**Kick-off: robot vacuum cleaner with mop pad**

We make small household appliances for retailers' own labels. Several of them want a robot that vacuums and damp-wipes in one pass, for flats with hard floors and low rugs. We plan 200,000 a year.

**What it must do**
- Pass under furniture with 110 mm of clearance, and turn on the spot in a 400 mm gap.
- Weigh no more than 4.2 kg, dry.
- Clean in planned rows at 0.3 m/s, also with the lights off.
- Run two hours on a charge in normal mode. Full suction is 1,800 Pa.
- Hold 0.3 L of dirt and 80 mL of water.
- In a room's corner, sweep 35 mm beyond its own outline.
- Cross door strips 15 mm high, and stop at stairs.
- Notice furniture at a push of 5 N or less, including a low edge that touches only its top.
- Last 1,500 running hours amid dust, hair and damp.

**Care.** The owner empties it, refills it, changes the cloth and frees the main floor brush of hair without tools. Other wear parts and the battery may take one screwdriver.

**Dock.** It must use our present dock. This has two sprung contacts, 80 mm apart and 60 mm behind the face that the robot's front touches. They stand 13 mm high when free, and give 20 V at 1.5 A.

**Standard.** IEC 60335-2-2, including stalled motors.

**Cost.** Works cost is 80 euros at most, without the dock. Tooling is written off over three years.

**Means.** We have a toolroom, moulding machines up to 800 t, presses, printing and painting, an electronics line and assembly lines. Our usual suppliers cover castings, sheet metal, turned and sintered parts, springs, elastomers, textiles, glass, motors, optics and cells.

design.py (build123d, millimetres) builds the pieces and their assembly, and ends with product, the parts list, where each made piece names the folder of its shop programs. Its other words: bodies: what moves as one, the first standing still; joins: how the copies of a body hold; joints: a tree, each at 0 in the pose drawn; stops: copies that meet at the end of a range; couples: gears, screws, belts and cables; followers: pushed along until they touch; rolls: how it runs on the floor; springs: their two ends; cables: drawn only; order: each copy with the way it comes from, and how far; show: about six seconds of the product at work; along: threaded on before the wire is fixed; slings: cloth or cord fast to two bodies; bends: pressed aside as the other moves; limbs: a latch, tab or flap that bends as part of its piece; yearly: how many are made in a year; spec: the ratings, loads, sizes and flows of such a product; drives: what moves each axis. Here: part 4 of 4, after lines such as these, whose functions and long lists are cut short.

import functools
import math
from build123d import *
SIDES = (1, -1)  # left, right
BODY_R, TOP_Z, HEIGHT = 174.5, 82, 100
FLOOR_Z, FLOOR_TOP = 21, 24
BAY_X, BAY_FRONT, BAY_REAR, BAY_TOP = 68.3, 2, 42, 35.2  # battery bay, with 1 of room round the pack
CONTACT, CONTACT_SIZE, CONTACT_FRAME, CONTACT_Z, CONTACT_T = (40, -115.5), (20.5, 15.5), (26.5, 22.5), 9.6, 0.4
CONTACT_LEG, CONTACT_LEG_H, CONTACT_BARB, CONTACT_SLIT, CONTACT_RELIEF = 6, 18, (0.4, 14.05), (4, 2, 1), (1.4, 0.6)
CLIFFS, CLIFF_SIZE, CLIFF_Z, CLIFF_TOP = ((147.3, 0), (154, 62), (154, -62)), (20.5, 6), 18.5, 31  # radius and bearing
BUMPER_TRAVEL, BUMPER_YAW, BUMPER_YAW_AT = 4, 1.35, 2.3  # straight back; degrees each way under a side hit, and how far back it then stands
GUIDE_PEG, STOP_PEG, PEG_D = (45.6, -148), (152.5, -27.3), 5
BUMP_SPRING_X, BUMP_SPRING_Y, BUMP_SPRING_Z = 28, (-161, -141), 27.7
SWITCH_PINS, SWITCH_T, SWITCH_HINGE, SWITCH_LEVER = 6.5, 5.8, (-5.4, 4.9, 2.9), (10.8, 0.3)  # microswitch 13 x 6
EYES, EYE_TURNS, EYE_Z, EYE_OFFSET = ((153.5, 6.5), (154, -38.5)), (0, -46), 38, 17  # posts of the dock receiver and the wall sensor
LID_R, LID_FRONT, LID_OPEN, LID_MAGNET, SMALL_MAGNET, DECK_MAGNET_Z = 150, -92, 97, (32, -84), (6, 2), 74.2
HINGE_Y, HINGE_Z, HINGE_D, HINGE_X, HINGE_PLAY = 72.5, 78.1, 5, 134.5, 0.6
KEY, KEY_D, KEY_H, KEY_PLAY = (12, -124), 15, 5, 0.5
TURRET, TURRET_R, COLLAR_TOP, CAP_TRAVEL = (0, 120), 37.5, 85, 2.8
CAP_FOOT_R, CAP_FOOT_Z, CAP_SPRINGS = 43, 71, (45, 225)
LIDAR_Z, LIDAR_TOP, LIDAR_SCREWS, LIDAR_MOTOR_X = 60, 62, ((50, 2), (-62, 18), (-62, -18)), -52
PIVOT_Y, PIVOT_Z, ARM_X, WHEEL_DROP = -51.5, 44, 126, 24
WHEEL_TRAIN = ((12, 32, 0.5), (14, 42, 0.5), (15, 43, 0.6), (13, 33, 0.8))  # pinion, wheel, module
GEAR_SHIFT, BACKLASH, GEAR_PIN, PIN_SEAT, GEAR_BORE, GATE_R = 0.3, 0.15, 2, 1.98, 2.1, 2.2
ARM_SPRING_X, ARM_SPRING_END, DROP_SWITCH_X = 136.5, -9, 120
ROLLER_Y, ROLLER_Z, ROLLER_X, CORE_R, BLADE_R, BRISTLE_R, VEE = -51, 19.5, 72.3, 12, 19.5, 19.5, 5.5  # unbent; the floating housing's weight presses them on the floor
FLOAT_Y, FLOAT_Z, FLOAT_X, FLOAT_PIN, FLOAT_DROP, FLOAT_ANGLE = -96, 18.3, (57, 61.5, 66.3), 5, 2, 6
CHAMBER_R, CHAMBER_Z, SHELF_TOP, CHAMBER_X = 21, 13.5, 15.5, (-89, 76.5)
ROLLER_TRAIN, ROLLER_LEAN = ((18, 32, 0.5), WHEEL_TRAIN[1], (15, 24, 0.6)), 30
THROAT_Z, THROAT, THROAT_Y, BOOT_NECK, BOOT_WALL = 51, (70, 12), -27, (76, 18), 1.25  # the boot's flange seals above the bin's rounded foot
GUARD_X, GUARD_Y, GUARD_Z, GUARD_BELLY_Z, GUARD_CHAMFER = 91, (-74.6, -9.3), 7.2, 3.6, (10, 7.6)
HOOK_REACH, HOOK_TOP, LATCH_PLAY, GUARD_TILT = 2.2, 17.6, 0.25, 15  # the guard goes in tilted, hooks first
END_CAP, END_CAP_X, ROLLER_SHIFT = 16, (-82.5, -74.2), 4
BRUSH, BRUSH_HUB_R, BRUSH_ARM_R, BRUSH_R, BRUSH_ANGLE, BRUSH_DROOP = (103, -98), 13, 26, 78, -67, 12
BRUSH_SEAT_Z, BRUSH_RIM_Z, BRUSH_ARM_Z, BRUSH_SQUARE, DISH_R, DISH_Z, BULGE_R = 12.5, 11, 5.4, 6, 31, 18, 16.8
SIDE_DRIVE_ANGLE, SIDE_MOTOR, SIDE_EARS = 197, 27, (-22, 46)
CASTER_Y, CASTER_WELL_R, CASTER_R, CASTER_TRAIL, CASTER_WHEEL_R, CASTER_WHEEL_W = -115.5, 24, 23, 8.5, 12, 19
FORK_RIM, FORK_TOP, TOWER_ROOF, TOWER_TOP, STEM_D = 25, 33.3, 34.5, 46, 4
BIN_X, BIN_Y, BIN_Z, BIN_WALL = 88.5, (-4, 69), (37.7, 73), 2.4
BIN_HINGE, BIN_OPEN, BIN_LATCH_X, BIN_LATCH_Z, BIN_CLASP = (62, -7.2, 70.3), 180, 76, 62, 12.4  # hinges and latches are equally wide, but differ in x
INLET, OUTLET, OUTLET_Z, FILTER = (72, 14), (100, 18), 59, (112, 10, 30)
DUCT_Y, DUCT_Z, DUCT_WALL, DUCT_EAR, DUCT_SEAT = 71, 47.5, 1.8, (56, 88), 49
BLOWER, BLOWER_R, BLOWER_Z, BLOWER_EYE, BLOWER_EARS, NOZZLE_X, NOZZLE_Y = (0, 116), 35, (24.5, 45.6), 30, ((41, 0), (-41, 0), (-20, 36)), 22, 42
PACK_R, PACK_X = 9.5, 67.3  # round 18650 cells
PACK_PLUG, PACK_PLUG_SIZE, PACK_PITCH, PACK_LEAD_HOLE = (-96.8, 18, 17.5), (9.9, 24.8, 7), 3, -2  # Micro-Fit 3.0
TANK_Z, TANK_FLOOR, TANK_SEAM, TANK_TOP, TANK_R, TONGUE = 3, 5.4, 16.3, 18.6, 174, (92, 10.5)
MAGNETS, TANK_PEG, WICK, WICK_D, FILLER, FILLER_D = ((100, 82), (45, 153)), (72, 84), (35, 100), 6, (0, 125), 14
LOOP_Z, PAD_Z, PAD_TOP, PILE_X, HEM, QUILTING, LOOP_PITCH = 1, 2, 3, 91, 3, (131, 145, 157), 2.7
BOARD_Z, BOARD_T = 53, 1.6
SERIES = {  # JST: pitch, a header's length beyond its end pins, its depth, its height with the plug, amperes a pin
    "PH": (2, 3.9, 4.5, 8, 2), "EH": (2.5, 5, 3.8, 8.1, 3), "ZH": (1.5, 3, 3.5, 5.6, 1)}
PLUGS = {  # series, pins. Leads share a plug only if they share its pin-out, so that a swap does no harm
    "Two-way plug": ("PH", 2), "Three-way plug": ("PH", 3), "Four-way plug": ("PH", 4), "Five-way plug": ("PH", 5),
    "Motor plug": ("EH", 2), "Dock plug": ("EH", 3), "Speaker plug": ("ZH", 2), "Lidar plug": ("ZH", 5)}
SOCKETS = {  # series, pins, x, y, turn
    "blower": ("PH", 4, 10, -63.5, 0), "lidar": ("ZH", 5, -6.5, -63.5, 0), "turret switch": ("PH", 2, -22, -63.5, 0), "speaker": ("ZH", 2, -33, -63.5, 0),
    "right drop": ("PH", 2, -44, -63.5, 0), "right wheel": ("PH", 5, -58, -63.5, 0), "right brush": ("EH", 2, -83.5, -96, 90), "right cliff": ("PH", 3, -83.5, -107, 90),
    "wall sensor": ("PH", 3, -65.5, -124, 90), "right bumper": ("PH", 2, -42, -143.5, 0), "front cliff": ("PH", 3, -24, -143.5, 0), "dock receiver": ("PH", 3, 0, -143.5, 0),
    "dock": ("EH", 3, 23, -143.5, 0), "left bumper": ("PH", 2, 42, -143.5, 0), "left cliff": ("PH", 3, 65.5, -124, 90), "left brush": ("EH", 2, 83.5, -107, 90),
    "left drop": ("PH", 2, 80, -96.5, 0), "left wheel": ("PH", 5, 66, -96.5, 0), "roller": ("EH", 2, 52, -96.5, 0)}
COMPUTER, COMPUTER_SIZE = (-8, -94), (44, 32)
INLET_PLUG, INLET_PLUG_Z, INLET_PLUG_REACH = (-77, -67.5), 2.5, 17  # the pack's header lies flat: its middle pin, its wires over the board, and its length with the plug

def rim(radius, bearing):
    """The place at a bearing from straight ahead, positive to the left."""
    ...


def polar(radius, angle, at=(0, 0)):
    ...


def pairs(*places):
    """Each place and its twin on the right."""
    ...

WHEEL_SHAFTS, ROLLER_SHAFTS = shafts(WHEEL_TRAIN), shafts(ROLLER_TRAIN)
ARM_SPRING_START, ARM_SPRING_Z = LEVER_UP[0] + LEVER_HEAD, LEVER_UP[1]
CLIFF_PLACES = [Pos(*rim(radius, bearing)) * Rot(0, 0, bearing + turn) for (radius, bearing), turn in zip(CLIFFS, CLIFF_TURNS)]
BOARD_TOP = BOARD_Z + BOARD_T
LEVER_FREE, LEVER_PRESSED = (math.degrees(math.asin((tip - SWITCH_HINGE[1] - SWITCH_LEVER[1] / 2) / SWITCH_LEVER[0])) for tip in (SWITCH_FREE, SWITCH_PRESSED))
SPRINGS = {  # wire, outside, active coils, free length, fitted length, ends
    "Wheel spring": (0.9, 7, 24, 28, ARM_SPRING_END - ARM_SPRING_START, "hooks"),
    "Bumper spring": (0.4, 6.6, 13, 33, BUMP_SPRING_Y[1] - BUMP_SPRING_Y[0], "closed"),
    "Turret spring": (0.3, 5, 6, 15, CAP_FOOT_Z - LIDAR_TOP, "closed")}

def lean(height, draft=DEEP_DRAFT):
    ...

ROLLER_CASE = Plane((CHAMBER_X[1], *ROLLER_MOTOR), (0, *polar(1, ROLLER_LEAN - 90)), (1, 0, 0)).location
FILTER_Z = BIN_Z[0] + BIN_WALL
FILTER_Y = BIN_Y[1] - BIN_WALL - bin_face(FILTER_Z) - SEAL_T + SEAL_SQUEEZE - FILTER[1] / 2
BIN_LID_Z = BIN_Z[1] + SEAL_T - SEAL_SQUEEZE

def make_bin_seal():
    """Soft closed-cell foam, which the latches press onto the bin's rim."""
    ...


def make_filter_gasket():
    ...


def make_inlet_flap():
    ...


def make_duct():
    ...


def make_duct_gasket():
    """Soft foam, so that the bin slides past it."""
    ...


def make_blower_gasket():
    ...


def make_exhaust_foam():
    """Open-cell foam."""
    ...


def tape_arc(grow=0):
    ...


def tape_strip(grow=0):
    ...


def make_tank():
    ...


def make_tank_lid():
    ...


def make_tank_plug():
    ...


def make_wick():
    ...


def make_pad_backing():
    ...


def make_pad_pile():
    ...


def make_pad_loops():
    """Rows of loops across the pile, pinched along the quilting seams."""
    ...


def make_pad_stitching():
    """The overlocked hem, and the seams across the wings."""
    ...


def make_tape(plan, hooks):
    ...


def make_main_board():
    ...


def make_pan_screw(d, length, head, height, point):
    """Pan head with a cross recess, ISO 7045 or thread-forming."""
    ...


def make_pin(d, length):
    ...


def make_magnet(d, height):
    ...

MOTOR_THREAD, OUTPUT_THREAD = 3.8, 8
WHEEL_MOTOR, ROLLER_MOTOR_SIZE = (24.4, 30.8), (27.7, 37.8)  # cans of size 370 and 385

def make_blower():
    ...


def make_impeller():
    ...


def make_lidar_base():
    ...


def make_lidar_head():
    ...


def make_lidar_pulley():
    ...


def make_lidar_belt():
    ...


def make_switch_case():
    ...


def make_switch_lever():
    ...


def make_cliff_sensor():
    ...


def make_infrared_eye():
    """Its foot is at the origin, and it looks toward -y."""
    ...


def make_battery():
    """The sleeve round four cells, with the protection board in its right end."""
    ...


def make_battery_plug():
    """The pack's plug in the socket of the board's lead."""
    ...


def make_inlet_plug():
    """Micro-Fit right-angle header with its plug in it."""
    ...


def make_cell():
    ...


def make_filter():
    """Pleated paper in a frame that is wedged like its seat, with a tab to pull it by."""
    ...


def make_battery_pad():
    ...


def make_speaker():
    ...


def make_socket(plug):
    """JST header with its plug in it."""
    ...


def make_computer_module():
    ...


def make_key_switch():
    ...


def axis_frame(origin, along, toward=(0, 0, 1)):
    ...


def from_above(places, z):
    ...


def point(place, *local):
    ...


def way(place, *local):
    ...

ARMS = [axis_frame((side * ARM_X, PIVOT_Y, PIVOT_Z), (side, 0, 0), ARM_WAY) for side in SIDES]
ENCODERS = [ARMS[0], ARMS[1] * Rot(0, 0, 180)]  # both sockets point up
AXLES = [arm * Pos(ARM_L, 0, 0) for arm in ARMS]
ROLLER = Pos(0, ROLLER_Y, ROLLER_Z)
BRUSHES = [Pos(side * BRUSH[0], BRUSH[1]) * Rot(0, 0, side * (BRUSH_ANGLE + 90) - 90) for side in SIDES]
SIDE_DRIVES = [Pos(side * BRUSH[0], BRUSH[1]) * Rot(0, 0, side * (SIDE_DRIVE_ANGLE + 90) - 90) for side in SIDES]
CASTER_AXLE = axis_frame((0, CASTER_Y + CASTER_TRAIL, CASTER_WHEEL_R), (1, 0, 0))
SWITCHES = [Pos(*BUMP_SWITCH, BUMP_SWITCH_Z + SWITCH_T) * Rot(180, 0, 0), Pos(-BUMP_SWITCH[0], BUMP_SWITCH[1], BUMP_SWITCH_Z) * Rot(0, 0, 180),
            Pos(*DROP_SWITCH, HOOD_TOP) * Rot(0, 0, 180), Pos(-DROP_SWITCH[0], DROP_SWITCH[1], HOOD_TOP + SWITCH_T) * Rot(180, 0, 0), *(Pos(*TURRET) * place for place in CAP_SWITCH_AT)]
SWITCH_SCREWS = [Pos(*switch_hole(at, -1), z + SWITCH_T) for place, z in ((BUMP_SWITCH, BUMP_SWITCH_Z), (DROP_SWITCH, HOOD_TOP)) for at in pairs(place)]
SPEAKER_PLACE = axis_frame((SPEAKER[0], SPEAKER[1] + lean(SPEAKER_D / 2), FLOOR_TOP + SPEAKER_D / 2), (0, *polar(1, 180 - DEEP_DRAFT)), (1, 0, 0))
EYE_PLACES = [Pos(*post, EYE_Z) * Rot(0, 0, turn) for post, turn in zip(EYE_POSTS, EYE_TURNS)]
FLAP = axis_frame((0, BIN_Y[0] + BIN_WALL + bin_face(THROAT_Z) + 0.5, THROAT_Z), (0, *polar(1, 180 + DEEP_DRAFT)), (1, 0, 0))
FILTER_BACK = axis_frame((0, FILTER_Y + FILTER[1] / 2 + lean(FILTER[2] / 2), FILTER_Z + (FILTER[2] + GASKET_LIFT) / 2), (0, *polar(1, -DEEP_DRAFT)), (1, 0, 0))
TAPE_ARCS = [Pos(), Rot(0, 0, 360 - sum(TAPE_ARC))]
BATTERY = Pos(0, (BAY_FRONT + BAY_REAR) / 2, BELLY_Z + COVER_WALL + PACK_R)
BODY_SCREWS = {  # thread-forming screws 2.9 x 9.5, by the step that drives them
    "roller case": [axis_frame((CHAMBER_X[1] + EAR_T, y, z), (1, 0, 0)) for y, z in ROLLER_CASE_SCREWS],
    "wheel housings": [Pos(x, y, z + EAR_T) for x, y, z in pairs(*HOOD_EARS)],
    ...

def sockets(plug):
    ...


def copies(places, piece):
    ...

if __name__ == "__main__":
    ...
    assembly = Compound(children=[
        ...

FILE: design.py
        Pos() * make_bin_seal(),  # Bin seal-1
        *copies([axis_frame((x - 6, y, z), (1, 0, 0)) for x, y, z in pairs(BIN_HINGE)], make_pin(GEAR_PIN, 12)),  # Bin pin
        FLAP * make_inlet_flap(),  # Inlet flap-1
        Pos(0, FILTER_Y, FILTER_Z) * make_filter(),  # Filter-1
        FILTER_BACK * make_filter_gasket(),  # Filter gasket-1
        Pos() * make_duct(),  # Duct-1
        axis_frame((0, DUCT_Y, OUTLET_Z), (0, -1, 0), (1, 0, 0)) * make_duct_gasket(),  # Duct gasket-1
        Pos(*BLOWER, BLOWER_Z[1]) * make_blower_gasket(),  # Blower gasket-1
        Pos(*BLOWER) * make_blower(),  # Blower-1
        Pos(*BLOWER) * make_impeller(),  # Blower impeller-1
        axis_frame((NOZZLE_X, BLOWER[1] + NOZZLE_Y, sum(BLOWER_Z) / 2), (0, 1, 0), (1, 0, 0)) * make_exhaust_foam(),  # Exhaust foam-1
        Pos(*TURRET) * make_lidar_base(),  # Lidar base-1
        Pos(*TURRET) * make_lidar_head(),  # Lidar head-1
        Pos(TURRET[0] + LIDAR_MOTOR_X, TURRET[1]) * make_lidar_pulley(),  # Lidar pulley-1
        Pos(*TURRET) * make_lidar_belt(),  # Lidar belt-1
        *copies(SWITCHES, make_switch_case()),  # Microswitch
        *copies(SWITCHES, make_switch_lever()),  # Microswitch lever
        *copies(SWITCH_SCREWS, make_pan_screw(2, 10, 3.5, 1.5, True)),  # Switch screw
        *copies(CLIFF_PLACES, make_cliff_sensor()),  # Cliff sensor
        *copies(EYE_PLACES, make_infrared_eye()),  # Infrared sensor
        SPEAKER_PLACE * make_speaker(),  # Speaker-1
        Pos(0, 0, BOARD_Z) * make_main_board(),  # Main board-1
        Pos(*COMPUTER, BOARD_TOP) * make_computer_module(),  # Computer module-1
        *copies(from_above(pairs(KEY), BOARD_TOP), make_key_switch()),  # Key switch
        *copies(sockets("Two-way plug"), make_socket("Two-way plug")),  # Two-way plug
        *copies(sockets("Three-way plug"), make_socket("Three-way plug")),  # Three-way plug
        *copies(sockets("Four-way plug"), make_socket("Four-way plug")),  # Four-way plug
        *copies(sockets("Five-way plug"), make_socket("Five-way plug")),  # Five-way plug
        *copies(sockets("Motor plug"), make_socket("Motor plug")),  # Motor plug
        *copies(sockets("Dock plug"), make_socket("Dock plug")),  # Dock plug
        *copies(sockets("Speaker plug"), make_socket("Speaker plug")),  # Speaker plug
        *copies(sockets("Lidar plug"), make_socket("Lidar plug")),  # Lidar plug
        Pos(*INLET_PLUG, BOARD_TOP) * make_inlet_plug(),  # Inlet plug-1
        BATTERY * make_battery(),  # Battery pack-1
        *copies([BATTERY * axis_frame((x, side * PACK_R, 0), (1, 0, 0)) for x in (-64, 1.5) for side in SIDES], make_cell()),  # Battery cell
        Pos(0, BATTERY.position.Y, BAY_TOP - 4) * make_battery_pad(),  # Battery pad-1
        Pos(*PACK_PLUG) * make_battery_plug(),  # Battery plug-1
        Pos() * make_tank(),  # Tank-1
        Pos() * make_tank_lid(),  # Tank lid-1
        Pos(*FILLER, TANK_TOP) * make_tank_plug(),  # Tank plug-1
        *copies(from_above(pairs(WICK), PAD_TOP), make_wick()),  # Wick
        *copies([*from_above(pairs(*MAGNETS), TANK_TOP), *from_above(pairs(*MAGNETS), TANK_TOP - 3)], make_magnet(8, 3)),  # Magnet
        *copies(TAPE_ARCS, make_tape(tape_arc(), True)),  # Hook tape
        *copies(TAPE_ARCS, make_tape(tape_arc(), False)),  # Loop tape
        Pos() * make_tape(tape_strip(), True),  # Hook strip-1
        Pos() * make_tape(tape_strip(), False),  # Loop strip-1
        Pos() * make_pad_backing(),  # Pad backing-1
        Pos() * make_pad_pile(),  # Pad pile-1
        Pos() * make_pad_loops(),  # Pad loops-1
        Pos() * make_pad_stitching(),  # Pad stitching-1
        *copies([place for step in BODY_SCREWS.values() for place in step], make_pan_screw(2.9, 9.5, 5.5, 2.41, True)),  # Body screw
    ])


# ---------------------------------------------------------------- product
def named(piece, *numbers):
    return [f"{piece}-{number}" for number in numbers]


def span(piece, first, count):
    return named(piece, *range(first, first + count))


def screws(step):
    steps = list(BODY_SCREWS)
    return span("Body screw", 1 + sum(len(BODY_SCREWS[earlier]) for earlier in steps[:steps.index(step)]), len(BODY_SCREWS[step]))


def folder(piece):
    return piece.lower().replace(" ", "_")


def tapped(d, pitch, places, z0, z1):
    return [{"male": False, "d": d, "pitch": pitch, "from": [x, y, z0], "to": [x, y, z1]} for x, y in places]


def hinge(name, on, at, axis, **more):
    return {"name": name, "type": "hinge", "on": on, "moves": name, "at": list(at), "axis": list(axis), **more}


def slide(name, at, axis, travel, **more):
    return {"name": name, "type": "slide", "on": "frame", "moves": name, "at": list(at), "axis": list(axis), "range": [0, travel], **more}


def put(what, source=(0, 0, 1), travel=70, **more):
    return {"put": [what] if isinstance(what, str) else what, "from": list(source), "travel": travel, **more}


def ratio(train):
    return math.prod(large / small for small, large, _ in train)


X, UP, DOWN = (1, 0, 0), (0, 0, 1), (0, 0, -1)
HANDS = ("left", "right")
WHITE, BLACK, GREY, NATURAL, BLUE = "#f4f4f2 plastic", "#1b1b1d plastic", "#c3c4c6 plastic", "#ebe7d8 plastic", "#aebde6 fabric"
MADE = {  # material, finish
    "Chassis": ("ABS", "#e9e9e7 plastic"), "Bottom cover": ("ABS", WHITE), "Top shell": ("ABS", WHITE), "Top trim": ("ABS", WHITE), "Lid": ("PC-ABS", WHITE), "Button": ("ABS", GREY),
    "Turret cap": ("PC-ABS", WHITE), "Bumper": ("PC-ABS", WHITE), "Bumper window": ("PC", "#0c0c10 plastic"), "Bumper strip": ("ABS", WHITE), "Charging pad": ("brass C260", "nickel"),
    **{f"{hand.title()} {piece}": ("PC-ABS", BLACK) for hand in HANDS for piece in ("wheel housing", "gear case", "gear cover")},
    "Wheel pinion": ("acetal (POM)", NATURAL), "First gear": ("PA6", NATURAL), "Second gear": ("acetal (POM)", WHITE), "Third gear": ("PA6", NATURAL), "Axle gear": ("acetal (POM)", WHITE),
    "Axle": ("stainless steel 303", "stainless steel"), "Wheel": ("acetal (POM)", BLACK), "Tyre": ("rubber NR", "black rubber"),
    "Roller housing": ("ABS", "#2a2a2c plastic"), "Float retainer": ("acetal (POM)", NATURAL), "Roller gear case": ("PC-ABS", BLACK), "Roller gear cover": ("PC-ABS", BLACK), "Roller pinion": ("acetal (POM)", NATURAL), "Roller gear": ("PA6", NATURAL),
    "Roller core": ("ABS", BLACK), "Roller blade": ("TPE", "black rubber"), "Roller plug": ("PA6", GREY), "Roller end cap": ("acetal (POM)", GREY), "Roller guard": ("ABS", GREY),
    "Guard wire": ("stainless steel 304", "stainless steel"), "Scraper": ("rubber EPDM", "black rubber"), "Boot": ("rubber NR", "black rubber"), "Side brush hub": ("PA6", WHITE),
    "Caster fork": ("acetal (POM)", BLACK), "Caster stem": ("cold-heading steel C10C", "zinc steel"), "Caster roller": ("PA6", BLACK),
    "Bin": ("PC", "clear"), "Bin lid": ("PC", "clear"), "Inlet flap": ("rubber EPDM", "black rubber"), "Duct": ("ABS", BLACK),
    **{piece: ("foam", "dark grey foam") for piece in ("Bin seal", "Filter gasket", "Duct gasket", "Blower gasket", "Exhaust foam", "Battery pad")},
    "Tank": ("PC", "#252528 plastic"), "Tank lid": ("PC", "#252528 plastic"), "Tank plug": ("silicone", "grey rubber"), "Wick": ("felt", "white felt"),
    "Pad backing": ("fabric", BLUE), "Pad pile": ("fabric", "#93a6d4 fabric"), "Main board": ("FR4", "green"), **{piece: ("spring steel", "steel") for piece in SPRINGS}}
WHEEL_MOTOR_NAME = "brushed DC motor 370, 14.4 V, 6000 rpm, stall 1.6 A and 0.025 N m, with knurled shaft, thermal cut-out, suppression capacitors and Hall encoder"
ROLLER_MOTOR_NAME = "brushed DC motor 385, 14.4 V, 11400 rpm, 0.008 N m, with knurled shaft, thermal cut-out and suppression capacitors"
SIDE_DRIVE_NAME = "side brush gear motor, 14.4 V 1.5 W, gearbox 40:1, 180 rpm, 0.04 N m, with thermal cut-out and suppression capacitors"
BLOWER_NAME = "brushless DC motor with centrifugal blower, driver, thermal cut-out and Hall sensors, 14.4 V 22 W, 15000 rpm, 1800 Pa"
LIDAR_NAME = "360 degree laser scanner with motor, thermal cut-out, belt and encoder ring, 5 V 1.5 W, 300 rpm"
SWITCH_NAME = "snap-action limit switch 12.8 x 5.8 with a straight lever and solder tags, trips at 0.25 N and 6.9 +-0.6 from its holes, 30 V 0.1 A"
BATTERY_NAME = "lithium-ion battery pack, four 18650 cells, 14.4 V 3.5 Ah, with protection board and thermistor"
TAPE_NAME, STRIP_NAME = (f"hook-and-loop tape, 26 wide and 2 thick when closed, cut {way}" for way in ("to an arc", "straight"))
LOCKED = {"Wheel motor screw": (3, 0.5, 5, 0.6), "Roller motor screw": (2.5, 0.45, 5, 0.4), "Hub screw": (3, 0.5, 8, 0.8)}  # thread, pitch, length, grams
BOUGHT = {  # name, material, finish, grams
    "Wheel motor": (WHEEL_MOTOR_NAME, "steel", "zinc steel", 36), "Wheel motor rotor": (WHEEL_MOTOR_NAME, "steel", "copper", 16),
    "Encoder board": (WHEEL_MOTOR_NAME, "FR4", "green", 2), "Encoder magnet": (WHEEL_MOTOR_NAME, "ferrite", BLACK, 1),
    "Roller motor": (ROLLER_MOTOR_NAME, "steel", "zinc steel", 52), "Roller motor rotor": (ROLLER_MOTOR_NAME, "steel", "copper", 24),
    "Side brush gear motor": (SIDE_DRIVE_NAME, "ABS", BLACK, 55), "Side brush output": (SIDE_DRIVE_NAME, "acetal", NATURAL, 5),
    "Blower": (BLOWER_NAME, "PBT", BLACK, 135), "Blower impeller": (BLOWER_NAME, "PBT", GREY, 30),
    "Lidar base": (LIDAR_NAME, "PC-ABS", BLACK, 95), "Lidar head": (LIDAR_NAME, "PC-ABS", BLACK, 75), "Lidar pulley": (LIDAR_NAME, "acetal", NATURAL, 2), "Lidar belt": (LIDAR_NAME, "rubber", "black rubber", 0.5),
    "Microswitch": (SWITCH_NAME, "PBT", BLACK, 0.5), "Microswitch lever": (SWITCH_NAME, "stainless steel 301", "stainless steel", 0.1),
    "Battery pack": (BATTERY_NAME, "PVC", "#2f62b5 plastic", 22), "Battery cell": (BATTERY_NAME, "steel", "#3f9a62 plastic", 49),
    "Cliff sensor": ("reflective infrared cliff sensor with window, 3.3 V", "PC", "#0c0c10 plastic", 3), "Infrared sensor": ("infrared range sensor and dock receiver, 3.3 V", "PC", BLACK, 4),
    "Speaker": ("flat Mylar voice speaker, 28 across, 8 ohm 1 W", "steel", "zinc steel", 5.5), "Key switch": ("surface-mount key switch PTS645, 5 high, 1.6 N", "PA6", BLACK, 0.3),
    **{piece: (f"JST {series} header and plug, {pins} ways, {SERIES[series][4]} A a pin", "PA6", NATURAL, 0.1 * SERIES[series][0] * pins) for piece, (series, pins) in PLUGS.items()},
    "Bush": ("sintered bronze bush 6 x 10 x 4", "sintered bronze", "bronze", 1.3), "Roller bush": ("sintered bronze bush 6 x 10 x 6", "sintered bronze", "bronze", 2),
    "Filter": ("washable pleated HEPA filter with mesh, 112 x 30 x 10", "paper", "#f0eee6 paper", 18),
    "Bristle row": ("nylon bristle tufts with their staples", "nylon bristle", BLACK, 2), "Bristle tuft": ("nylon bristle tuft", "nylon bristle", WHITE, 0.4),
    "Hook tape": (TAPE_NAME, "fabric", "white fabric", 1), "Loop tape": (TAPE_NAME, "fabric", "white fabric", 1),
    "Hook strip": (STRIP_NAME, "fabric", "white fabric", 1.4), "Loop strip": (STRIP_NAME, "fabric", "white fabric", 1.4), "Pad stitching": ("polyester sewing thread", "fabric", "#b9c5ea fabric", 1),
    "Pad loops": ("microfibre loop yarn", "fabric", "#a9bbe6 fabric", 6), "Computer module": ("quad-core computer module with Wi-Fi, gyroscope and heat sink, 5 V 2 W", "aluminium", "aluminium", 26),
    "Warranty seal": ("self-adhesive security label", "paper", "#d2d2d2 paper", 0.05), "Strip screw": ("countersunk thread-forming screw 2.2 x 8, cross recess", "steel", "zinc steel", 0.2),
    "Switch screw": ("pan head thread-forming screw 2 x 10, cross recess", "steel", "zinc steel", 0.25), "Caster pin": ("steel pin 3 x 26, knurled at one end", "steel", "steel", 1.4),
    "Bin pin": ("stainless steel pin 2 x 12, knurled at one end", "stainless steel", "stainless steel", 0.3),
    "Battery plug": ("Micro-Fit 3.0 wire-to-wire plug and socket, 3 ways, 7 A a pin", "PA6", BLACK, 1.8), "Inlet plug": ("Micro-Fit 3.0 right-angle header and plug, 3 ways, 7 A a pin", "PA6", BLACK, 1.6),
    **{piece: (f"pan head screw M{d} x {length} to ISO 7045, with a nylon locking patch", "steel", "zinc steel", grams) for piece, (d, _, length, grams) in LOCKED.items()}}
STANDARD = {"Body screw": "TAPPING 2.9x9.5", "Case screw": "TAPPING 2.2x6.5", "Gear pin": "ISO2338 2x12", "Axle clip": "DIN6799 4", "Caster clip": "DIN6799 3.2",
            "Magnet": "MAGNET 8x3", "Lid magnet": "MAGNET 6x2"}
pieces = {**{piece: {"folder": folder(piece), "material": material, "finish": finish} for piece, (material, finish) in MADE.items()},
          **{piece: {"bought": name, "material": material, "finish": finish, "grams": grams} for piece, (name, material, finish, grams) in BOUGHT.items()},
          **{piece: {"bought": name} for piece, name in STANDARD.items()}}
pieces["Wheel motor"]["threads"] = tapped(3, 0.5, ((0, 8.5), (0, -8.5)), 0, -MOTOR_THREAD)
pieces["Roller motor"]["threads"] = tapped(2.5, 0.45, ((0, 8), (0, -8)), 0, -MOTOR_THREAD)
pieces["Side brush output"]["threads"] = tapped(3, 0.5, [(0, 0)], BRUSH_SEAT_Z, BRUSH_SEAT_Z + OUTPUT_THREAD)
pieces["Strip screw"]["threads"] = [{"male": True, "d": 2.2, "pitch": -0.9, "from": [0, 0, -1.2], "to": [0, 0, -8]}]
pieces["Switch screw"]["threads"] = [{"male": True, "d": 2, "pitch": -0.8, "from": [0, 0, 0], "to": [0, 0, -10]}]
for piece, (d, pitch, length, _) in LOCKED.items():
    pieces[piece]["threads"] = [{"male": True, "d": d, "pitch": pitch, "from": [0, 0, 0], "to": [0, 0, -length]}]
for piece in ("Bristle tuft", "Bristle row", "Lidar belt", "Inlet flap", "Boot"):
    pieces[piece]["flexible"] = True

bodies = {
    "frame": ["Chassis-1"],
    "bumper": ["Bumper-1", "Bumper window-1", "Bumper strip-1", "Warranty seal-1", *span("Strip screw", 1, 8)],
    "lid": ["Lid-1", *span("Lid magnet", 1, 2)], "turret cap": ["Turret cap-1"],
    "bin": ["Bin-1", *span("Bin pin", 1, 2), "Inlet flap-1", "Filter-1", "Filter gasket-1"], "bin lid": ["Bin lid-1", "Bin seal-1"],
    "roller float": ["Roller housing-1", "Roller gear case-1", "Roller gear cover-1", "Roller motor-1", *span("Roller motor screw", 1, 2), *span("Gear pin", 7, 2), "Roller bush-1", *span("Case screw", 7, 2),
                     *screws("roller case"), "Roller end cap-1", "Roller guard-1", *span("Guard wire", 1, 2), "Scraper-1"],
    "roller": ["Roller core-1", "Roller plug-1", "Roller gear-1", "Roller blade-1", *span("Bristle row", 1, 2)],
    "roller second gear": ["Second gear-3"], "roller first gear": ["First gear-3"], "roller rotor": ["Roller motor rotor-1", "Roller pinion-1"],
    "caster swivel": ["Caster fork-1", "Caster stem-1", "Caster clip-1", "Caster pin-1"], "caster roller": ["Caster roller-1"],
    "lidar": ["Lidar head-1"], "lidar motor": ["Lidar pulley-1"], "blower": ["Blower impeller-1"]}
BIN_OUT, LATCH_SWING = {"lid": LID_OPEN, "bin": 50}, 6
BIN_LATCHES = {f"{hand} bin latch": side * BIN_LATCH_X for hand, side in zip(HANDS, SIDES)}
limbs = [{"name": name, "of": "Bin lid-1", "box": [[x - BIN_CLASP / 2 - 0.5, BIN_Y[1] + 0.1, BIN_LATCH_Z - 5], [x + BIN_CLASP / 2 + 0.5, BIN_Y[1] + 4, BIN_LID_Z - 0.1]],
          "at": [x, BIN_Y[1] + 1.2, BIN_LID_Z], "axis": list(X), "range": [0, LATCH_SWING]} for name, x in BIN_LATCHES.items()]
joints = [
    {"name": "bumper", "type": "turn-slide", "on": "frame", "moves": "bumper", "at": [0, GUIDE_PEG[1], FLOOR_TOP], "axis": [0, 1, 0], "about": list(UP),
     "range": {"slide": [0, BUMPER_TRAVEL], "turn": [-BUMPER_YAW, BUMPER_YAW]}, "after": {"bumper.slide": BUMPER_YAW_AT}},
    hinge("lid", "frame", (0, HINGE_Y, HINGE_Z), (-1, 0, 0), range=[0, LID_OPEN], holds_by="hand"),
    slide("turret cap", (*TURRET, TOP_Z), DOWN, CAP_TRAVEL),
    slide("bin", (0, sum(BIN_Y) / 2, BIN_Z[0]), UP, 50, comes_out=True, holds_by="hand", after={"lid": LID_OPEN}),
    hinge("bin lid", "bin", (0, *BIN_HINGE[1:]), X, range=[0, BIN_OPEN], holds_by=["Bin lid-1", "Bin-1"], after={**BIN_OUT, **dict.fromkeys(BIN_LATCHES, LATCH_SWING)}),
    hinge("roller float", "frame", (0, FLOAT_Y, FLOAT_Z), X, range=[-FLOAT_DROP, FLOAT_ANGLE], lifted=True, holds_by="load"),  # it rides on its brush, and follows the floor both ways
    hinge("roller", "roller float", (0, ROLLER_Y, ROLLER_Z), X),
    *(hinge(f"roller {name}", "roller float", point(ROLLER_CASE, x, 0, 0), X) for name, x in zip(("rotor", "first gear", "second gear"), ROLLER_SHAFTS)),
    hinge("caster swivel", "frame", (0, CASTER_Y, TOWER_ROOF), UP),
    hinge("caster roller", "caster swivel", point(CASTER_AXLE, 0, 0, 0), X),
    hinge("lidar", "frame", (*TURRET, LIDAR_TOP), UP),
    hinge("lidar motor", "frame", (TURRET[0] + LIDAR_MOTOR_X, TURRET[1], LIDAR_TOP), UP),
    hinge("blower", "frame", (*BLOWER, BLOWER_Z[0]), UP)]
stops = [
    *({"joint": "bumper.slide", "at": at, "between": ["Bumper-1", "Chassis-1"]} for at in (0, BUMPER_TRAVEL)),
    {"joint": "lid", "at": 0, "between": ["Lid-1", "Top shell-1"]}, {"joint": "lid", "at": LID_OPEN, "between": ["Lid-1", "Top shell-1"]},
    {"joint": "turret cap", "at": 0, "between": ["Turret cap-1", "Top shell-1"]}, {"joint": "turret cap", "at": CAP_TRAVEL, "between": ["Turret cap-1", "Lidar base-1"]},
    {"joint": "bin", "at": 0, "between": ["Bin-1", "Chassis-1"]}, {"joint": "bin lid", "at": BIN_OPEN, "between": ["Bin lid-1", "Bin-1"]},
    {"joint": "roller float", "at": -FLOAT_DROP, "between": ["Roller housing-1", "Float retainer-3"]}, {"joint": "roller float", "at": FLOAT_ANGLE, "between": ["Roller housing-1", "Chassis-1"]}]


def spur_couples(names, gears, train):
    """Each shaft follows the next one toward the output."""
    return [{"follows": names[k], "drive": names[k + 1], "ratio": -large / small, "between": gears[k:k + 2]} for k, (small, large, _) in reversed(list(enumerate(train)))]


couples = [*spur_couples(["roller rotor", "roller first gear", "roller second gear", "roller"], ["Roller pinion-1", "First gear-3", "Second gear-3", "Roller gear-1"], ROLLER_TRAIN),
           {"follows": "lidar motor", "drive": "lidar", "between": ["Lidar pulley-1", "Lidar head-1"], "belt": "Lidar belt-1"}]
drives = [{"joint": "roller", "by": ["Roller motor-1", "Roller motor rotor-1"], "rated": 0.05, "peak": 0.15, "speed": 7200},
          {"joint": "lidar", "by": ["Lidar base-1", "Lidar pulley-1"], "rated": 0.004, "peak": 0.012, "speed": 1800},
          {"joint": "blower", "by": ["Blower-1", "Blower impeller-1"], "rated": 0.009, "peak": 0.015, "speed": 90000}]
springs = [{"copy": f"Turret spring-{n}", "from": ["frame", [*polar(CAP_FOOT_R, angle, TURRET), LIDAR_TOP]], "to": ["turret cap", [*polar(CAP_FOOT_R, angle, TURRET), CAP_FOOT_Z]]} for n, angle in enumerate(CAP_SPRINGS, 1)]
joins = [
    ["Bumper window-1", "Bumper-1", "glue"], ["Warranty seal-1", "Bumper strip-1", "glue"],
    ["Roller pinion-1", "Roller motor rotor-1", "press"], ["Roller bush-1", "Roller gear case-1", "press"], *([pin, "Roller gear case-1", "press"] for pin in span("Gear pin", 7, 2)),
    ["Roller plug-1", "Roller core-1", "glue"], ["Roller blade-1", "Roller core-1", "overmould"], *([row, "Roller core-1", "press"] for row in span("Bristle row", 1, 2)),
    ["Roller guard-1", "Roller housing-1", "snap"], ["Scraper-1", "Roller guard-1", "glue"], *([wire, "Roller guard-1", "glue"] for wire in span("Guard wire", 1, 2)), ["Boot-1", "Chassis-1", "glue"],
    ["Caster stem-1", "Caster fork-1", "press"], ["Caster pin-1", "Caster fork-1", "press"], ["Caster clip-1", "Caster stem-1", "snap"],
    ["Inlet flap-1", "Bin-1", "glue"],
    *([pin, "Bin-1", "press"] for pin in span("Bin pin", 1, 2)), *([magnet, part, "glue"] for magnet, part in zip(span("Lid magnet", 1, 4), ("Lid-1", "Lid-1", "Top shell-1", "Top shell-1"))),
    ["Bin seal-1", "Bin lid-1", "glue"], ["Filter gasket-1", "Filter-1", "glue"], ["Duct gasket-1", "Duct-1", "glue"], ["Blower gasket-1", "Blower-1", "glue"], ["Exhaust foam-1", "Blower-1", "glue"],
    *([contact, "Chassis-1", "snap"] for contact in span("Charging pad", 1, 2)),
    *([part, "Chassis-1", "glue"] for part in ("Speaker-1", "Battery pad-1", *span("Magnet", 1, 4))),
    *([case, "Lidar base-1", "glue"] for case in span("Microswitch", 5, 2)),
    *([f"Magnet-{n + 4}", "Tank lid-1", "glue"] for n in range(1, 5)), *([f"Magnet-{n + 4}", f"Magnet-{n}", "magnet"] for n in range(1, 5)),
    ["Tank lid-1", "Tank-1", "weld"],  # ultrasonically, round the rim and the water chamber; the beads that melt are not drawn
    ["Tank plug-1", "Tank lid-1", "press"], *([wick, "Tank-1", "press"] for wick in span("Wick", 1, 2)), *([strip, "Tank-1", "glue"] for strip in (*span("Hook tape", 1, 2), "Hook strip-1")),
    *([part, "Pad backing-1", "sew"] for part in ("Pad pile-1", "Pad stitching-1", *span("Loop tape", 1, 2), "Loop strip-1")),
    ["Pad loops-1", "Pad pile-1", "sew"]]
SOLDERED = ["Computer module-1", "Inlet plug-1", *span("Key switch", 1, 2), *(copy for piece in PLUGS for copy in span(piece, 1, len(sockets(piece))))]
joins += [[part, "Main board-1", "solder"] for part in SOLDERED]
bends, arm_groups = [], []

for k, (hand, side) in enumerate(zip(HANDS, SIDES)):
    n, arm, out, inward = k + 1, f"{hand} arm", (side, 0, 0), (-side, 0, 0)
    case, cover, housing = (f"{hand.title()} {piece}-1" for piece in ("gear case", "gear cover", "wheel housing"))
    motor, rotor = [f"Wheel motor-{n}", f"Encoder board-{n}"], [f"Wheel motor rotor-{n}", f"Encoder magnet-{n}"]
    pins, bushes, motor_screws, case_screws, tufts = span("Gear pin", 3 * k + 1, 3), span("Bush", 2 * k + 1, 2), span("Wheel motor screw", 2 * k + 1, 2), span("Case screw", 3 * k + 1, 3), span("Bristle tuft", 3 * k + 1, 3)
    shaft_names = [f"{hand} {name}" for name in ("rotor", "first gear", "second gear", "third gear", "wheel")]
    gears = [f"{piece}-{n}" for piece in ("Wheel pinion", "First gear", "Second gear", "Third gear", "Axle gear")]
    bodies.update({arm: [case, cover, *motor, *pins, *bushes, *motor_screws, *case_screws], **{name: [copy] for name, copy in zip(shaft_names, gears)},
                   f"{hand} brush": [f"Side brush output-{n}", f"Side brush hub-{n}", f"Hub screw-{n + 2}", *tufts]})
    bodies[f"{hand} rotor"] += rotor
    bodies[f"{hand} wheel"] += [f"Axle-{n}", f"Axle clip-{n}", f"Wheel-{n}", f"Tyre-{n}", f"Hub screw-{n}"]
    joints += [hinge(arm, "frame", point(ARMS[k], 0, 0, 0), (-1, 0, 0), range=[0, WHEEL_DROP], lifted=True, holds_by="load"),
               *(hinge(name, arm, point(ARMS[k], x, 0, 0), X) for name, x in zip(shaft_names, WHEEL_SHAFTS)),
               hinge(f"{hand} brush", "frame", (side * BRUSH[0], BRUSH[1], FLOOR_Z), (0, 0, -side))]
    stops += [{"joint": arm, "at": 0, "between": [cover, housing]}, {"joint": arm, "at": WHEEL_DROP, "between": [cover, housing]}]
    couples += spur_couples(shaft_names, gears, WHEEL_TRAIN)
    drives += [{"joint": f"{hand} wheel", "by": [motor[0], rotor[0]], "rated": 0.18, "peak": 0.65, "speed": 490},
               {"joint": f"{hand} brush", "by": [f"Side brush gear motor-{n}", f"Side brush output-{n}"], "rated": 0.03, "peak": 0.08, "speed": 1080}]
    springs += [{"copy": f"Wheel spring-{n}", "from": [arm, [side * ARM_SPRING_X, ARM_SPRING_START, ARM_SPRING_Z]], "to": ["frame", [side * ARM_SPRING_X, ARM_SPRING_END, ARM_SPRING_Z]]},
                {"copy": f"Bumper spring-{n}", "from": ["bumper", [side * BUMP_SPRING_X, BUMP_SPRING_Y[0], BUMP_SPRING_Z]], "to": ["frame", [side * BUMP_SPRING_X, BUMP_SPRING_Y[1], BUMP_SPRING_Z]]}]
    joins += [*([part, case, "press"] for part in (*pins, *bushes)), [gears[0], rotor[0], "press"], [gears[4], f"Axle-{n}", "press"], [f"Tyre-{n}", f"Wheel-{n}", "press"],
              [f"Wheel-{n}", f"Axle-{n}", "press"], [f"Axle clip-{n}", f"Axle-{n}", "snap"], *([f"Side brush hub-{n}", tuft, "overmould"] for tuft in tufts)]
    bends += [[tuft, other] for tuft in tufts for other in ("Scraper-1", f"Tyre-{n}", *span("Bristle row", 1, 2), "Roller blade-1")]
    arm_groups += [
        {"group": f"{hand} axle", "steps": [put(f"Axle-{n}"), put(f"Axle clip-{n}", way(AXLES[k], -1, 0, 0), 12), put(gears[4], out, 15)]},
        {"group": f"{hand} wheel", "steps": [put(f"Wheel-{n}"), put(f"Tyre-{n}", inward, 22)]},
        {"group": arm, "steps": [put(case), put(bushes[0], inward, 10), put([bushes[1], *pins], out, 15), put([*motor, *rotor], inward, 40), put(motor_screws, out, 15), put(gears[0], out, 15),
                                 put([gears[1], gears[3]], out, 15), put(gears[2], out, 15), put(f"@{hand} axle", out, 35), put(cover, out, 15), put(case_screws, out, 20),
                                 put(f"@{hand} wheel", inward, 22), put(f"Hub screw-{n}", inward, 12)]},
        {"group": f"{hand} brush", "steps": [put(f"Side brush hub-{n}"), *(put(tuft, way(BRUSHES[k], *polar(1, 120 * m), -0.2), 15) for m, tuft in enumerate(tufts))]}]

followers = []

for n, (place, name, presser) in enumerate(zip(SWITCHES, ("left bumper switch", "right bumper switch", "left drop switch", "right drop switch", "rear turret switch", "front turret switch"),
                                               ("Bumper-1", "Bumper-1", "Left gear case-1", "Right gear case-1", "Turret cap-1", "Turret cap-1")), 1):
    bodies[name] = [f"Microswitch lever-{n}"]
    joints.append(hinge(name, "frame", point(place, *SWITCH_HINGE), way(place, 0, 0, -1), range=[0, round(LEVER_FREE - LEVER_PRESSED + 1)]))
    followers.append({"joint": name, "between": [f"Microswitch lever-{n}", presser], "toward": -1})


def switch(*numbers):
    return [*named("Microswitch", *numbers), *named("Microswitch lever", *numbers)]


order = [
    *arm_groups,
    {"group": "roller drive", "steps": [put("Roller gear case-1"), put(["Roller bush-1", *span("Gear pin", 7, 2)], X, 15), put(["Roller motor-1", "Roller motor rotor-1"], (-1, 0, 0), 20), put(span("Roller motor screw", 1, 2), X, 15),
                                        put("Roller pinion-1", X, 15), put(["First gear-3", "Roller gear-1"], X, 25), put("Second gear-3", X, 15), put("Roller gear cover-1", X, 15), put(span("Case screw", 7, 2), X, 20)]},
    {"group": "roller module", "steps": [put("Roller housing-1"), put("@roller drive", X, 50), put(screws("roller case"), X, 25)]},
    {"group": "roller", "steps": [put("Roller core-1"), put("Roller blade-1"), put("Bristle row-1", way(ROLLER, *DOWN), 15), put("Bristle row-2", way(ROLLER, *UP), 15),
                                  put("Roller plug-1", (-1, 0, 0), 10), put("Roller end cap-1", (-1, 0, 0), 12)]},
    {"group": "guard", "steps": [put("Roller guard-1"), put(span("Guard wire", 1, 2), DOWN, 12), put("Scraper-1", DOWN, 10)]},
    {"group": "caster", "steps": [put("Caster fork-1"), put("Caster stem-1", DOWN, 45), put("Caster roller-1", DOWN, 22), put("Caster pin-1", X, 40)]},
    {"group": "bumper", "steps": [put("Bumper-1"), put("Bumper window-1", (0, 1, 0), 30)]},
    {"group": "board", "steps": [put("Main board-1"), put(SOLDERED, UP, 10)]},
    {"group": "duct", "steps": [put("Duct-1"), put("Duct gasket-1", (0, -1, 0), 10)]},
    {"group": "blower", "steps": [put(["Blower-1", "Blower impeller-1"]), put("Blower gasket-1", UP, 10), put("Exhaust foam-1", (0, 1, 0), 10)]},
    {"group": "filter", "steps": [put("Filter-1"), put("Filter gasket-1", (0, 1, 0), 10)]},
    {"group": "bin lid", "steps": [put("Bin lid-1"), put("Bin seal-1", DOWN, 15)]},
    {"group": "bin", "steps": [put("Bin-1"), {"put": ["Inlet flap-1"], "path": [[0, 4, 0], [0, 0, 40]]}, put("@filter", UP, 40), put("@bin lid", UP, 25),
                               put("Bin pin-1", X, 15), put("Bin pin-2", (-1, 0, 0), 15)]},
    {"group": "lidar", "steps": [put(["Lidar base-1", "Lidar head-1", "Lidar pulley-1", "Lidar belt-1"]),
                                 *({"put": switch(n), "path": [way(SWITCHES[n - 1], 0, 0, -5.5), [0, 0, -15]]} for n in (5, 6))]},
    {"group": "lid", "steps": [put("Lid-1"), put(span("Lid magnet", 1, 2), DOWN, 10)]},
    {"group": "top", "steps": [put("Top shell-1"), put([*span("Lid magnet", 3, 2), *span("Button", 1, 2)], UP, 25), put("@lid", UP, 25), put("Top trim-1", UP, 30), put(screws("trim"), DOWN, 20)]},
    {"group": "tank", "steps": [put("Tank-1"), put(span("Wick", 1, 2), DOWN, 10), put("Tank lid-1", UP, 15), put(["Tank plug-1", *span("Magnet", 5, 4)], UP, 10),
                                put([*span("Hook tape", 1, 2), *span("Loop tape", 1, 2), "Hook strip-1", "Loop strip-1"], DOWN, 10)]},
    {"group": "pad", "steps": [put("Pad backing-1"), put("Pad pile-1", DOWN, 10), put("Pad loops-1", DOWN, 10), put("Pad stitching-1", DOWN, 10)]},
    put("Chassis-1"),
    put([*span("Charging pad", 1, 2), *span("Magnet", 1, 4), "Battery pad-1"], DOWN, 30),
    put([*span("Cliff sensor", 1, 3), "Speaker-1"]), put(span("Case screw", 9, 3)), put(switch(1)), put(switch(2)), put(span("Switch screw", 1, 2)),
    put("@caster", DOWN, 45), put("Caster clip-1", (-1, 0, 0), 12),
    put("@roller module", DOWN, 70), put(span("Float retainer", 1, 4), DOWN, 15), put(screws("retainers"), DOWN, 20), put("Boot-1", (0, 1, 0), 30),
    put("@left arm", UP, 90), put("@right arm", UP, 90), put(["Left wheel housing-1", "Right wheel housing-1"]), put(screws("wheel housings")), put(switch(3), UP, 15), put(switch(4), UP, 15),
    put(span("Switch screw", 3, 2), UP, 15), put(span("Wheel spring", 1, 2), UP, 15),
    *(put([f"Side brush gear motor-{n}", f"Side brush output-{n}"]) for n in (1, 2)), put(screws("side drives")),
    put("@blower"), put(screws("blower")), put("@duct"), put(screws("duct")),
    put("@lidar"), put(screws("lidar")), put(span("Turret spring", 1, 2), UP, 40), put("Turret cap-1", UP, 40),
    put("@bumper"), put(span("Bumper spring", 1, 2)), put(span("Infrared sensor", 1, 2)), put(screws("eyes")),
    put("@board", UP, 30), put(screws("board"), UP, 30), put("@bin", UP, 45),
    put("@top", UP, 90), put(screws("top"), DOWN, 70),
    put(["Battery pack-1", *span("Battery cell", 1, 4)], DOWN, 45), put("Battery plug-1", DOWN, 20), put("Bottom cover-1", DOWN, 30), put(screws("cover"), DOWN, 30),
    put("Bumper strip-1", DOWN, 30), put(span("Strip screw", 1, 8), DOWN, 25), put("Warranty seal-1", DOWN, 20),
    {"put": ["@roller"], "path": [[-ROLLER_SHIFT, 0, 0], [0, 0, -45]]},
    {"put": ["@guard"], "turn": {"at": [0, GUARD_Y[0], CHAMBER_Z], "axis": [-1, 0, 0], "angle": GUARD_TILT}, "path": [[0, HOOK_REACH - 0.5, 0], [0, 0, -30]]},
    put("@left brush", DOWN, 25), put("@right brush", DOWN, 25), put(span("Hub screw", 3, 2), DOWN, 20), put("@tank", DOWN, 30), put("@pad", DOWN, 10)]


def wire(d, colour, corners, body="frame"):
    """Straight runs and bends round the corners of a way; the last bend and the end are on the body named."""
    route = [Vector(corner) for corner in corners]
    runs = [(b - a).normalized() for a, b in zip(route, route[1:])]
    marks = [(route[0], runs[0])]
    for corner, before, after in zip(route[1:], runs, runs[1:]):
        reach = lean(LEAD_BEND * d, before.get_angle(after) / 2)
        marks += [(corner - before * reach, before), (corner + after * reach, after)]
    marks.append((route[-1], runs[-1]))
    return {"d": d, "finish": f"{colour} plastic", "through": [[body if k >= len(marks) - 2 else "frame", list(at), list(along)] for k, (at, along) in enumerate(marks)]}


def lead(socket, d, colour, level, corners, pin=0, body="frame"):
    """From a plug on the board, at its middle or an end pin (1, -1), up to a level, and on from there."""
    series, pins, x, y, turn = SOCKETS[socket]
    pitch, _, _, height, _ = SERIES[series]
    start = polar(pin * pitch * (pins - 1) / 2, turn, (x, y))
    return wire(d, colour, [(*start, BOARD_TOP + height), *((*corner, level)[:3] for corner in (start, *corners))], body)


def battery_wires(d, colour, pin):
    """From the board to the plug under the floor, and from that to the pack; 20 AWG for the two poles."""
    (x, y, z), half, aside = PACK_PLUG, PACK_PLUG_SIZE[1] / 2, pin * PACK_PITCH
    start, top, back = INLET_PLUG[0] + aside, BOARD_TOP + INLET_PLUG_Z, 39.5 - 2 * pin
    x += aside
    return [wire(d, colour, [(start, INLET_PLUG[1] + INLET_PLUG_REACH, top), (start, -38, top), (x, -18, top), (x, PACK_LEAD_HOLE, top), (x, PACK_LEAD_HOLE, z), (x, y - half, z)]),
            wire(d, colour, [(x, y + half, z), (x, back, z), (-76, back, z), (-PACK_X, back - 4, z + 1)])]


def twin(socket, level, corners, d=1.1, body="frame"):
    """A red and a black wire; corners gives the way of each from its side, 1 or -1."""
    return [lead(socket, d, colour, level + 0.6 * side, corners(side), side, body) for colour, side in zip(("red", "black"), SIDES)]


def down_to(x, y, z):
    return [(x, y), (x, y, z)]


def under(z, x, y, top):
    return [(x, y, z), (x, y, top)]


def cap_tag(switch, side, y, z):
    """A turret switch's common tag, at the hinge's end (side -1), or its normally open one, in the middle (side 1)."""
    return point(SWITCHES[switch], 5.08 * min(side, 0), y, z)


LEAD_BEND, HIGH, LOW, LANE = 3.2, 70.8, 67.2, -98
# Rails: 14.4 V from the pack (6.1 A at the most; 7 A plugs and fuse), to the bridges, brush switches and blower; 5 V 2 A from a step-down converter, to the computer
# module, lidar and amplifier; 3.3 V 0.3 A from a regulator, to the controller, encoders and sensors; 20 V 1.5 A from the dock's pads, to the charger (16.8 V, 1.33 A),
# which starts by itself and feeds the 14.4 V rail. The stop key or the dock switches the 5 V converter and the blower's supply on, and the controller holds them on.
# A latch carries the supply of the bridges, brush switches and blower. The stop key and the drop switches open it without the controller,
# and only the key or the dock closes it again.
# Wheel motors: a DRV8870 bridge each, limited to 0.9 A (0.65 N m at the wheel), by the five-way lead, which also brings the encoder's supply and pulses.
# Roller motor (1.8 A) and side brush motors (0.3 A): a MOSFET with a free-wheel diode each, by a red and a black wire.
# The right side brush's wires are crossed at its motor, so that the two brushes turn against each other and both sweep inward.
# The controller reads all five motors' shunts, and stops a motor that stalls. It lets the robot back only along its last track,
# or 100 mm off the dock, since no sensor looks for stairs behind the wheels.
# Blower, 1.5 A: its own driver, by the four-way lead (supply, speed, tacho). Lidar, 0.3 A: the five-way lead (supply, motor, data).
# Cliff sensors, wall sensor and dock receiver: a three-way lead each to the controller. Bumper, drop and turret switches: two wires each to
# its inputs, and from the drop switches to the latch as well. Speaker: two wires from the amplifier.
# Bumper and drop switches open when they trip. The two turret switches lie in parallel and close, so that either one alone reports a knock.
cables = [
    *battery_wires(1.6, "red", -1), *battery_wires(1.1, "yellow", 0), *battery_wires(1.6, "black", 1),
    lead("blower", 2.4, "blue", HIGH, [(LANE, -20), (LANE, 84), (-89, 109), (-89, 109, 38), (-34.3, 109, 38)]),
    lead("lidar", 2.4, "grey", HIGH, [(LANE - 3, -24), (LANE - 3, 90), (-91, 120, LIDAR_TOP + 2.3), (-66.5, 120, LIDAR_TOP + 2.3)]),
    *twin("turret switch", LOW, lambda s: [(-44, -56 + s), (LANE - 1 + s * 0.7, -27), (LANE - 1 + s * 0.7, 88), (-92, 112.5 + s * 0.7), (-92, 112.5 + s * 0.7, 42), (-55, 112.5 + s * 0.7, 42), (-40, 128 + s, 42),
                                           *under(42, *cap_tag(4, s, -5, 2.9))]),
    *(wire(1.1, colour, [cap_tag(4, s, -4.2, 2.3), cap_tag(4, s, -4.2, -5), (-15, 163 + s, 56 + s), (38 + s, 150, 54 + s), (43 - s, 116, 53 + s), *under(53 + s, *cap_tag(5, s, -5, 2.9))])
      for colour, s in zip(("red", "black"), SIDES)),
    *twin("speaker", LOW - 0.4, lambda s: [(-50, -57 + s), (LANE - 4 + s * 0.7, -30), (LANE - 4 + s * 0.7, 86), (-96, 115.5 + s * 0.7), (-96, 115.5 + s * 0.7, 39.5), (-53, 115.5 + s * 0.7, 39.5),
                                     (-40 + s * 0.7, 128, 39.5), (-38 + s * 0.7, 148, 39.5), point(SPEAKER_PLACE, 2 * s - 3, 1.5, 5)]),
    *twin("roller", HIGH - 1, lambda s: [(30.5 + s, -86), *down_to(30.5 + s, *(at := point(ROLLER_CASE, s * ROLLER_MOTOR_SIZE[0] / 3, 0, -ROLLER_MOTOR_SIZE[1] - 1.2))[1:]), at], body="roller float"),
    *twin("dock", LOW, lambda s: [(30 + s, -153), (30 + s, -153, 46), *([(-20, -136, 46)] * (s < 0)), *under(46, s * (CONTACT[0] - CONTACT_SIZE[0] / 2 + 0.2), CONTACT[1] - 2.3, CONTACT_Z + CONTACT_T + CONTACT_LEG_H)], d=1.2),
    lead("front cliff", 1.9, "white", HIGH - 1, [*down_to(-19.5, -155.2, CLIFF_TOP + 6.5), *under(CLIFF_TOP + 6.5, -8, -146, CLIFF_TOP)]),
    lead("dock receiver", 1.9, "white", HIGH - 1, down_to(5, -155.5, EYE_Z + 12)),
    lead("wall sensor", 1.9, "white", HIGH - 1, down_to(*point(EYE_PLACES[1], -EYE_OFFSET, 0, 12)))]
for k, (hand, side) in enumerate(zip(HANDS, SIDES)):
    socket, tag = point(ENCODERS[k], 0, 13, -WHEEL_MOTOR[1] - 2.4), lambda switch, s: point(SWITCHES[switch], 5.08 * s, -3.8, 2.9 + 0.6 * way(SWITCHES[switch], *UP)[2])
    cables += [
        lead(f"{hand} wheel", 2.4, "black", HIGH, [*([(socket[0], -88)] * (side > 0)), (socket[0], socket[1] + 2), socket], body=f"{hand} arm"),
        lead(f"{hand} cliff", 1.9, "white", HIGH - 1, [(side * 104, -82), *down_to(*rim(*CLIFFS[k + 1]), CLIFF_TOP)]),
        *twin(f"{hand} drop", HIGH + 0.2, lambda s: [(side * 99 + s, -84 if side > 0 else -60), (side * 99 + s, -32 + s), *down_to(*tag(k + 2, s))]),
        *twin(f"{hand} bumper", LOW, lambda s: [(side * 62 + s, -147), (side * 62 + s, -147, 40), *under(40, *tag(k, s))]),
        *twin(f"{hand} brush", LOW, lambda s: [*down_to(*point(SIDE_DRIVES[k], 5, 1.5 * s * side, 45)), point(SIDE_DRIVES[k], SIDE_MOTOR - 12.1, 1.5 * s * side, 45)])]


def cleaning(stretch):
    return {name: stretch * each for name, each in {"roll": 200, "roller": 1080, "left brush": 480, "right brush": 480, "lidar": 720, "blower": 1440}.items()}


product = {
    "name": "Robot vacuum cleaner with mop pad",
    "yearly": 200000,
    "pieces": pieces, "bodies": bodies, "joins": joins, "joints": joints, "stops": stops, "couples": couples, "followers": followers, "limbs": limbs, "springs": springs, "drives": drives, "bends": bends,
    "slings": [["Boot-1", "frame", "roller float"]],
    "rolls": {"along": [0, -1, 0], "wheels": [["left wheel", "Tyre-1"], ["right wheel", "Tyre-2"], ["caster roller", "Caster roller-1"]]},
    "cables": cables,
    "order": order,
    "show": [{"move": cleaning(1), "seconds": 1.5, "steady": True},
             {"move": {**cleaning(1.5), "roller float": FLOAT_ANGLE}, "seconds": 0.75, "steady": True},
             {"move": {**cleaning(2), "roller float": 0}, "seconds": 0.75, "steady": True},
             {"move": {"bumper.slide": BUMPER_TRAVEL, "turret cap": CAP_TRAVEL}, "seconds": 0.3},
             {"move": {"bumper.slide": BUMPER_YAW_AT, "bumper.turn": BUMPER_YAW}, "seconds": 0.2},
             {"move": {**cleaning(2.5), "roll": 300, "bumper.slide": 0, "bumper.turn": 0, "turret cap": 0, "caster swivel": 180}, "seconds": 1},
             {"move": {"left arm": WHEEL_DROP, "right arm": WHEEL_DROP}, "seconds": 0.4}, {"move": {"left arm": 0, "right arm": 0}, "seconds": 0.3},
             {"move": {"lid": LID_OPEN}, "seconds": 0.8}, {"move": {"bin": 50}, "seconds": 0.6},
             {"move": dict.fromkeys(BIN_LATCHES, LATCH_SWING), "seconds": 0.15}, {"move": {"bin lid": BIN_OPEN / 2}, "seconds": 0.5}],
    "spec": {"size": [None, None, HEIGHT], "grams": 3800, "volts": 14.4, "watts": 23, "run_hours": 2,  # the mean over a run; about 43 W at full suction
             "flows": [{"of": "air", "bar": 0.018, "in": [0, ROLLER_Y + 12, THROAT_Z], "out": [NOZZLE_X, BLOWER[1] + NOZZLE_Y - 2, sum(BLOWER_Z) / 2], "bore": 8}]},  # suction, not pressure
}
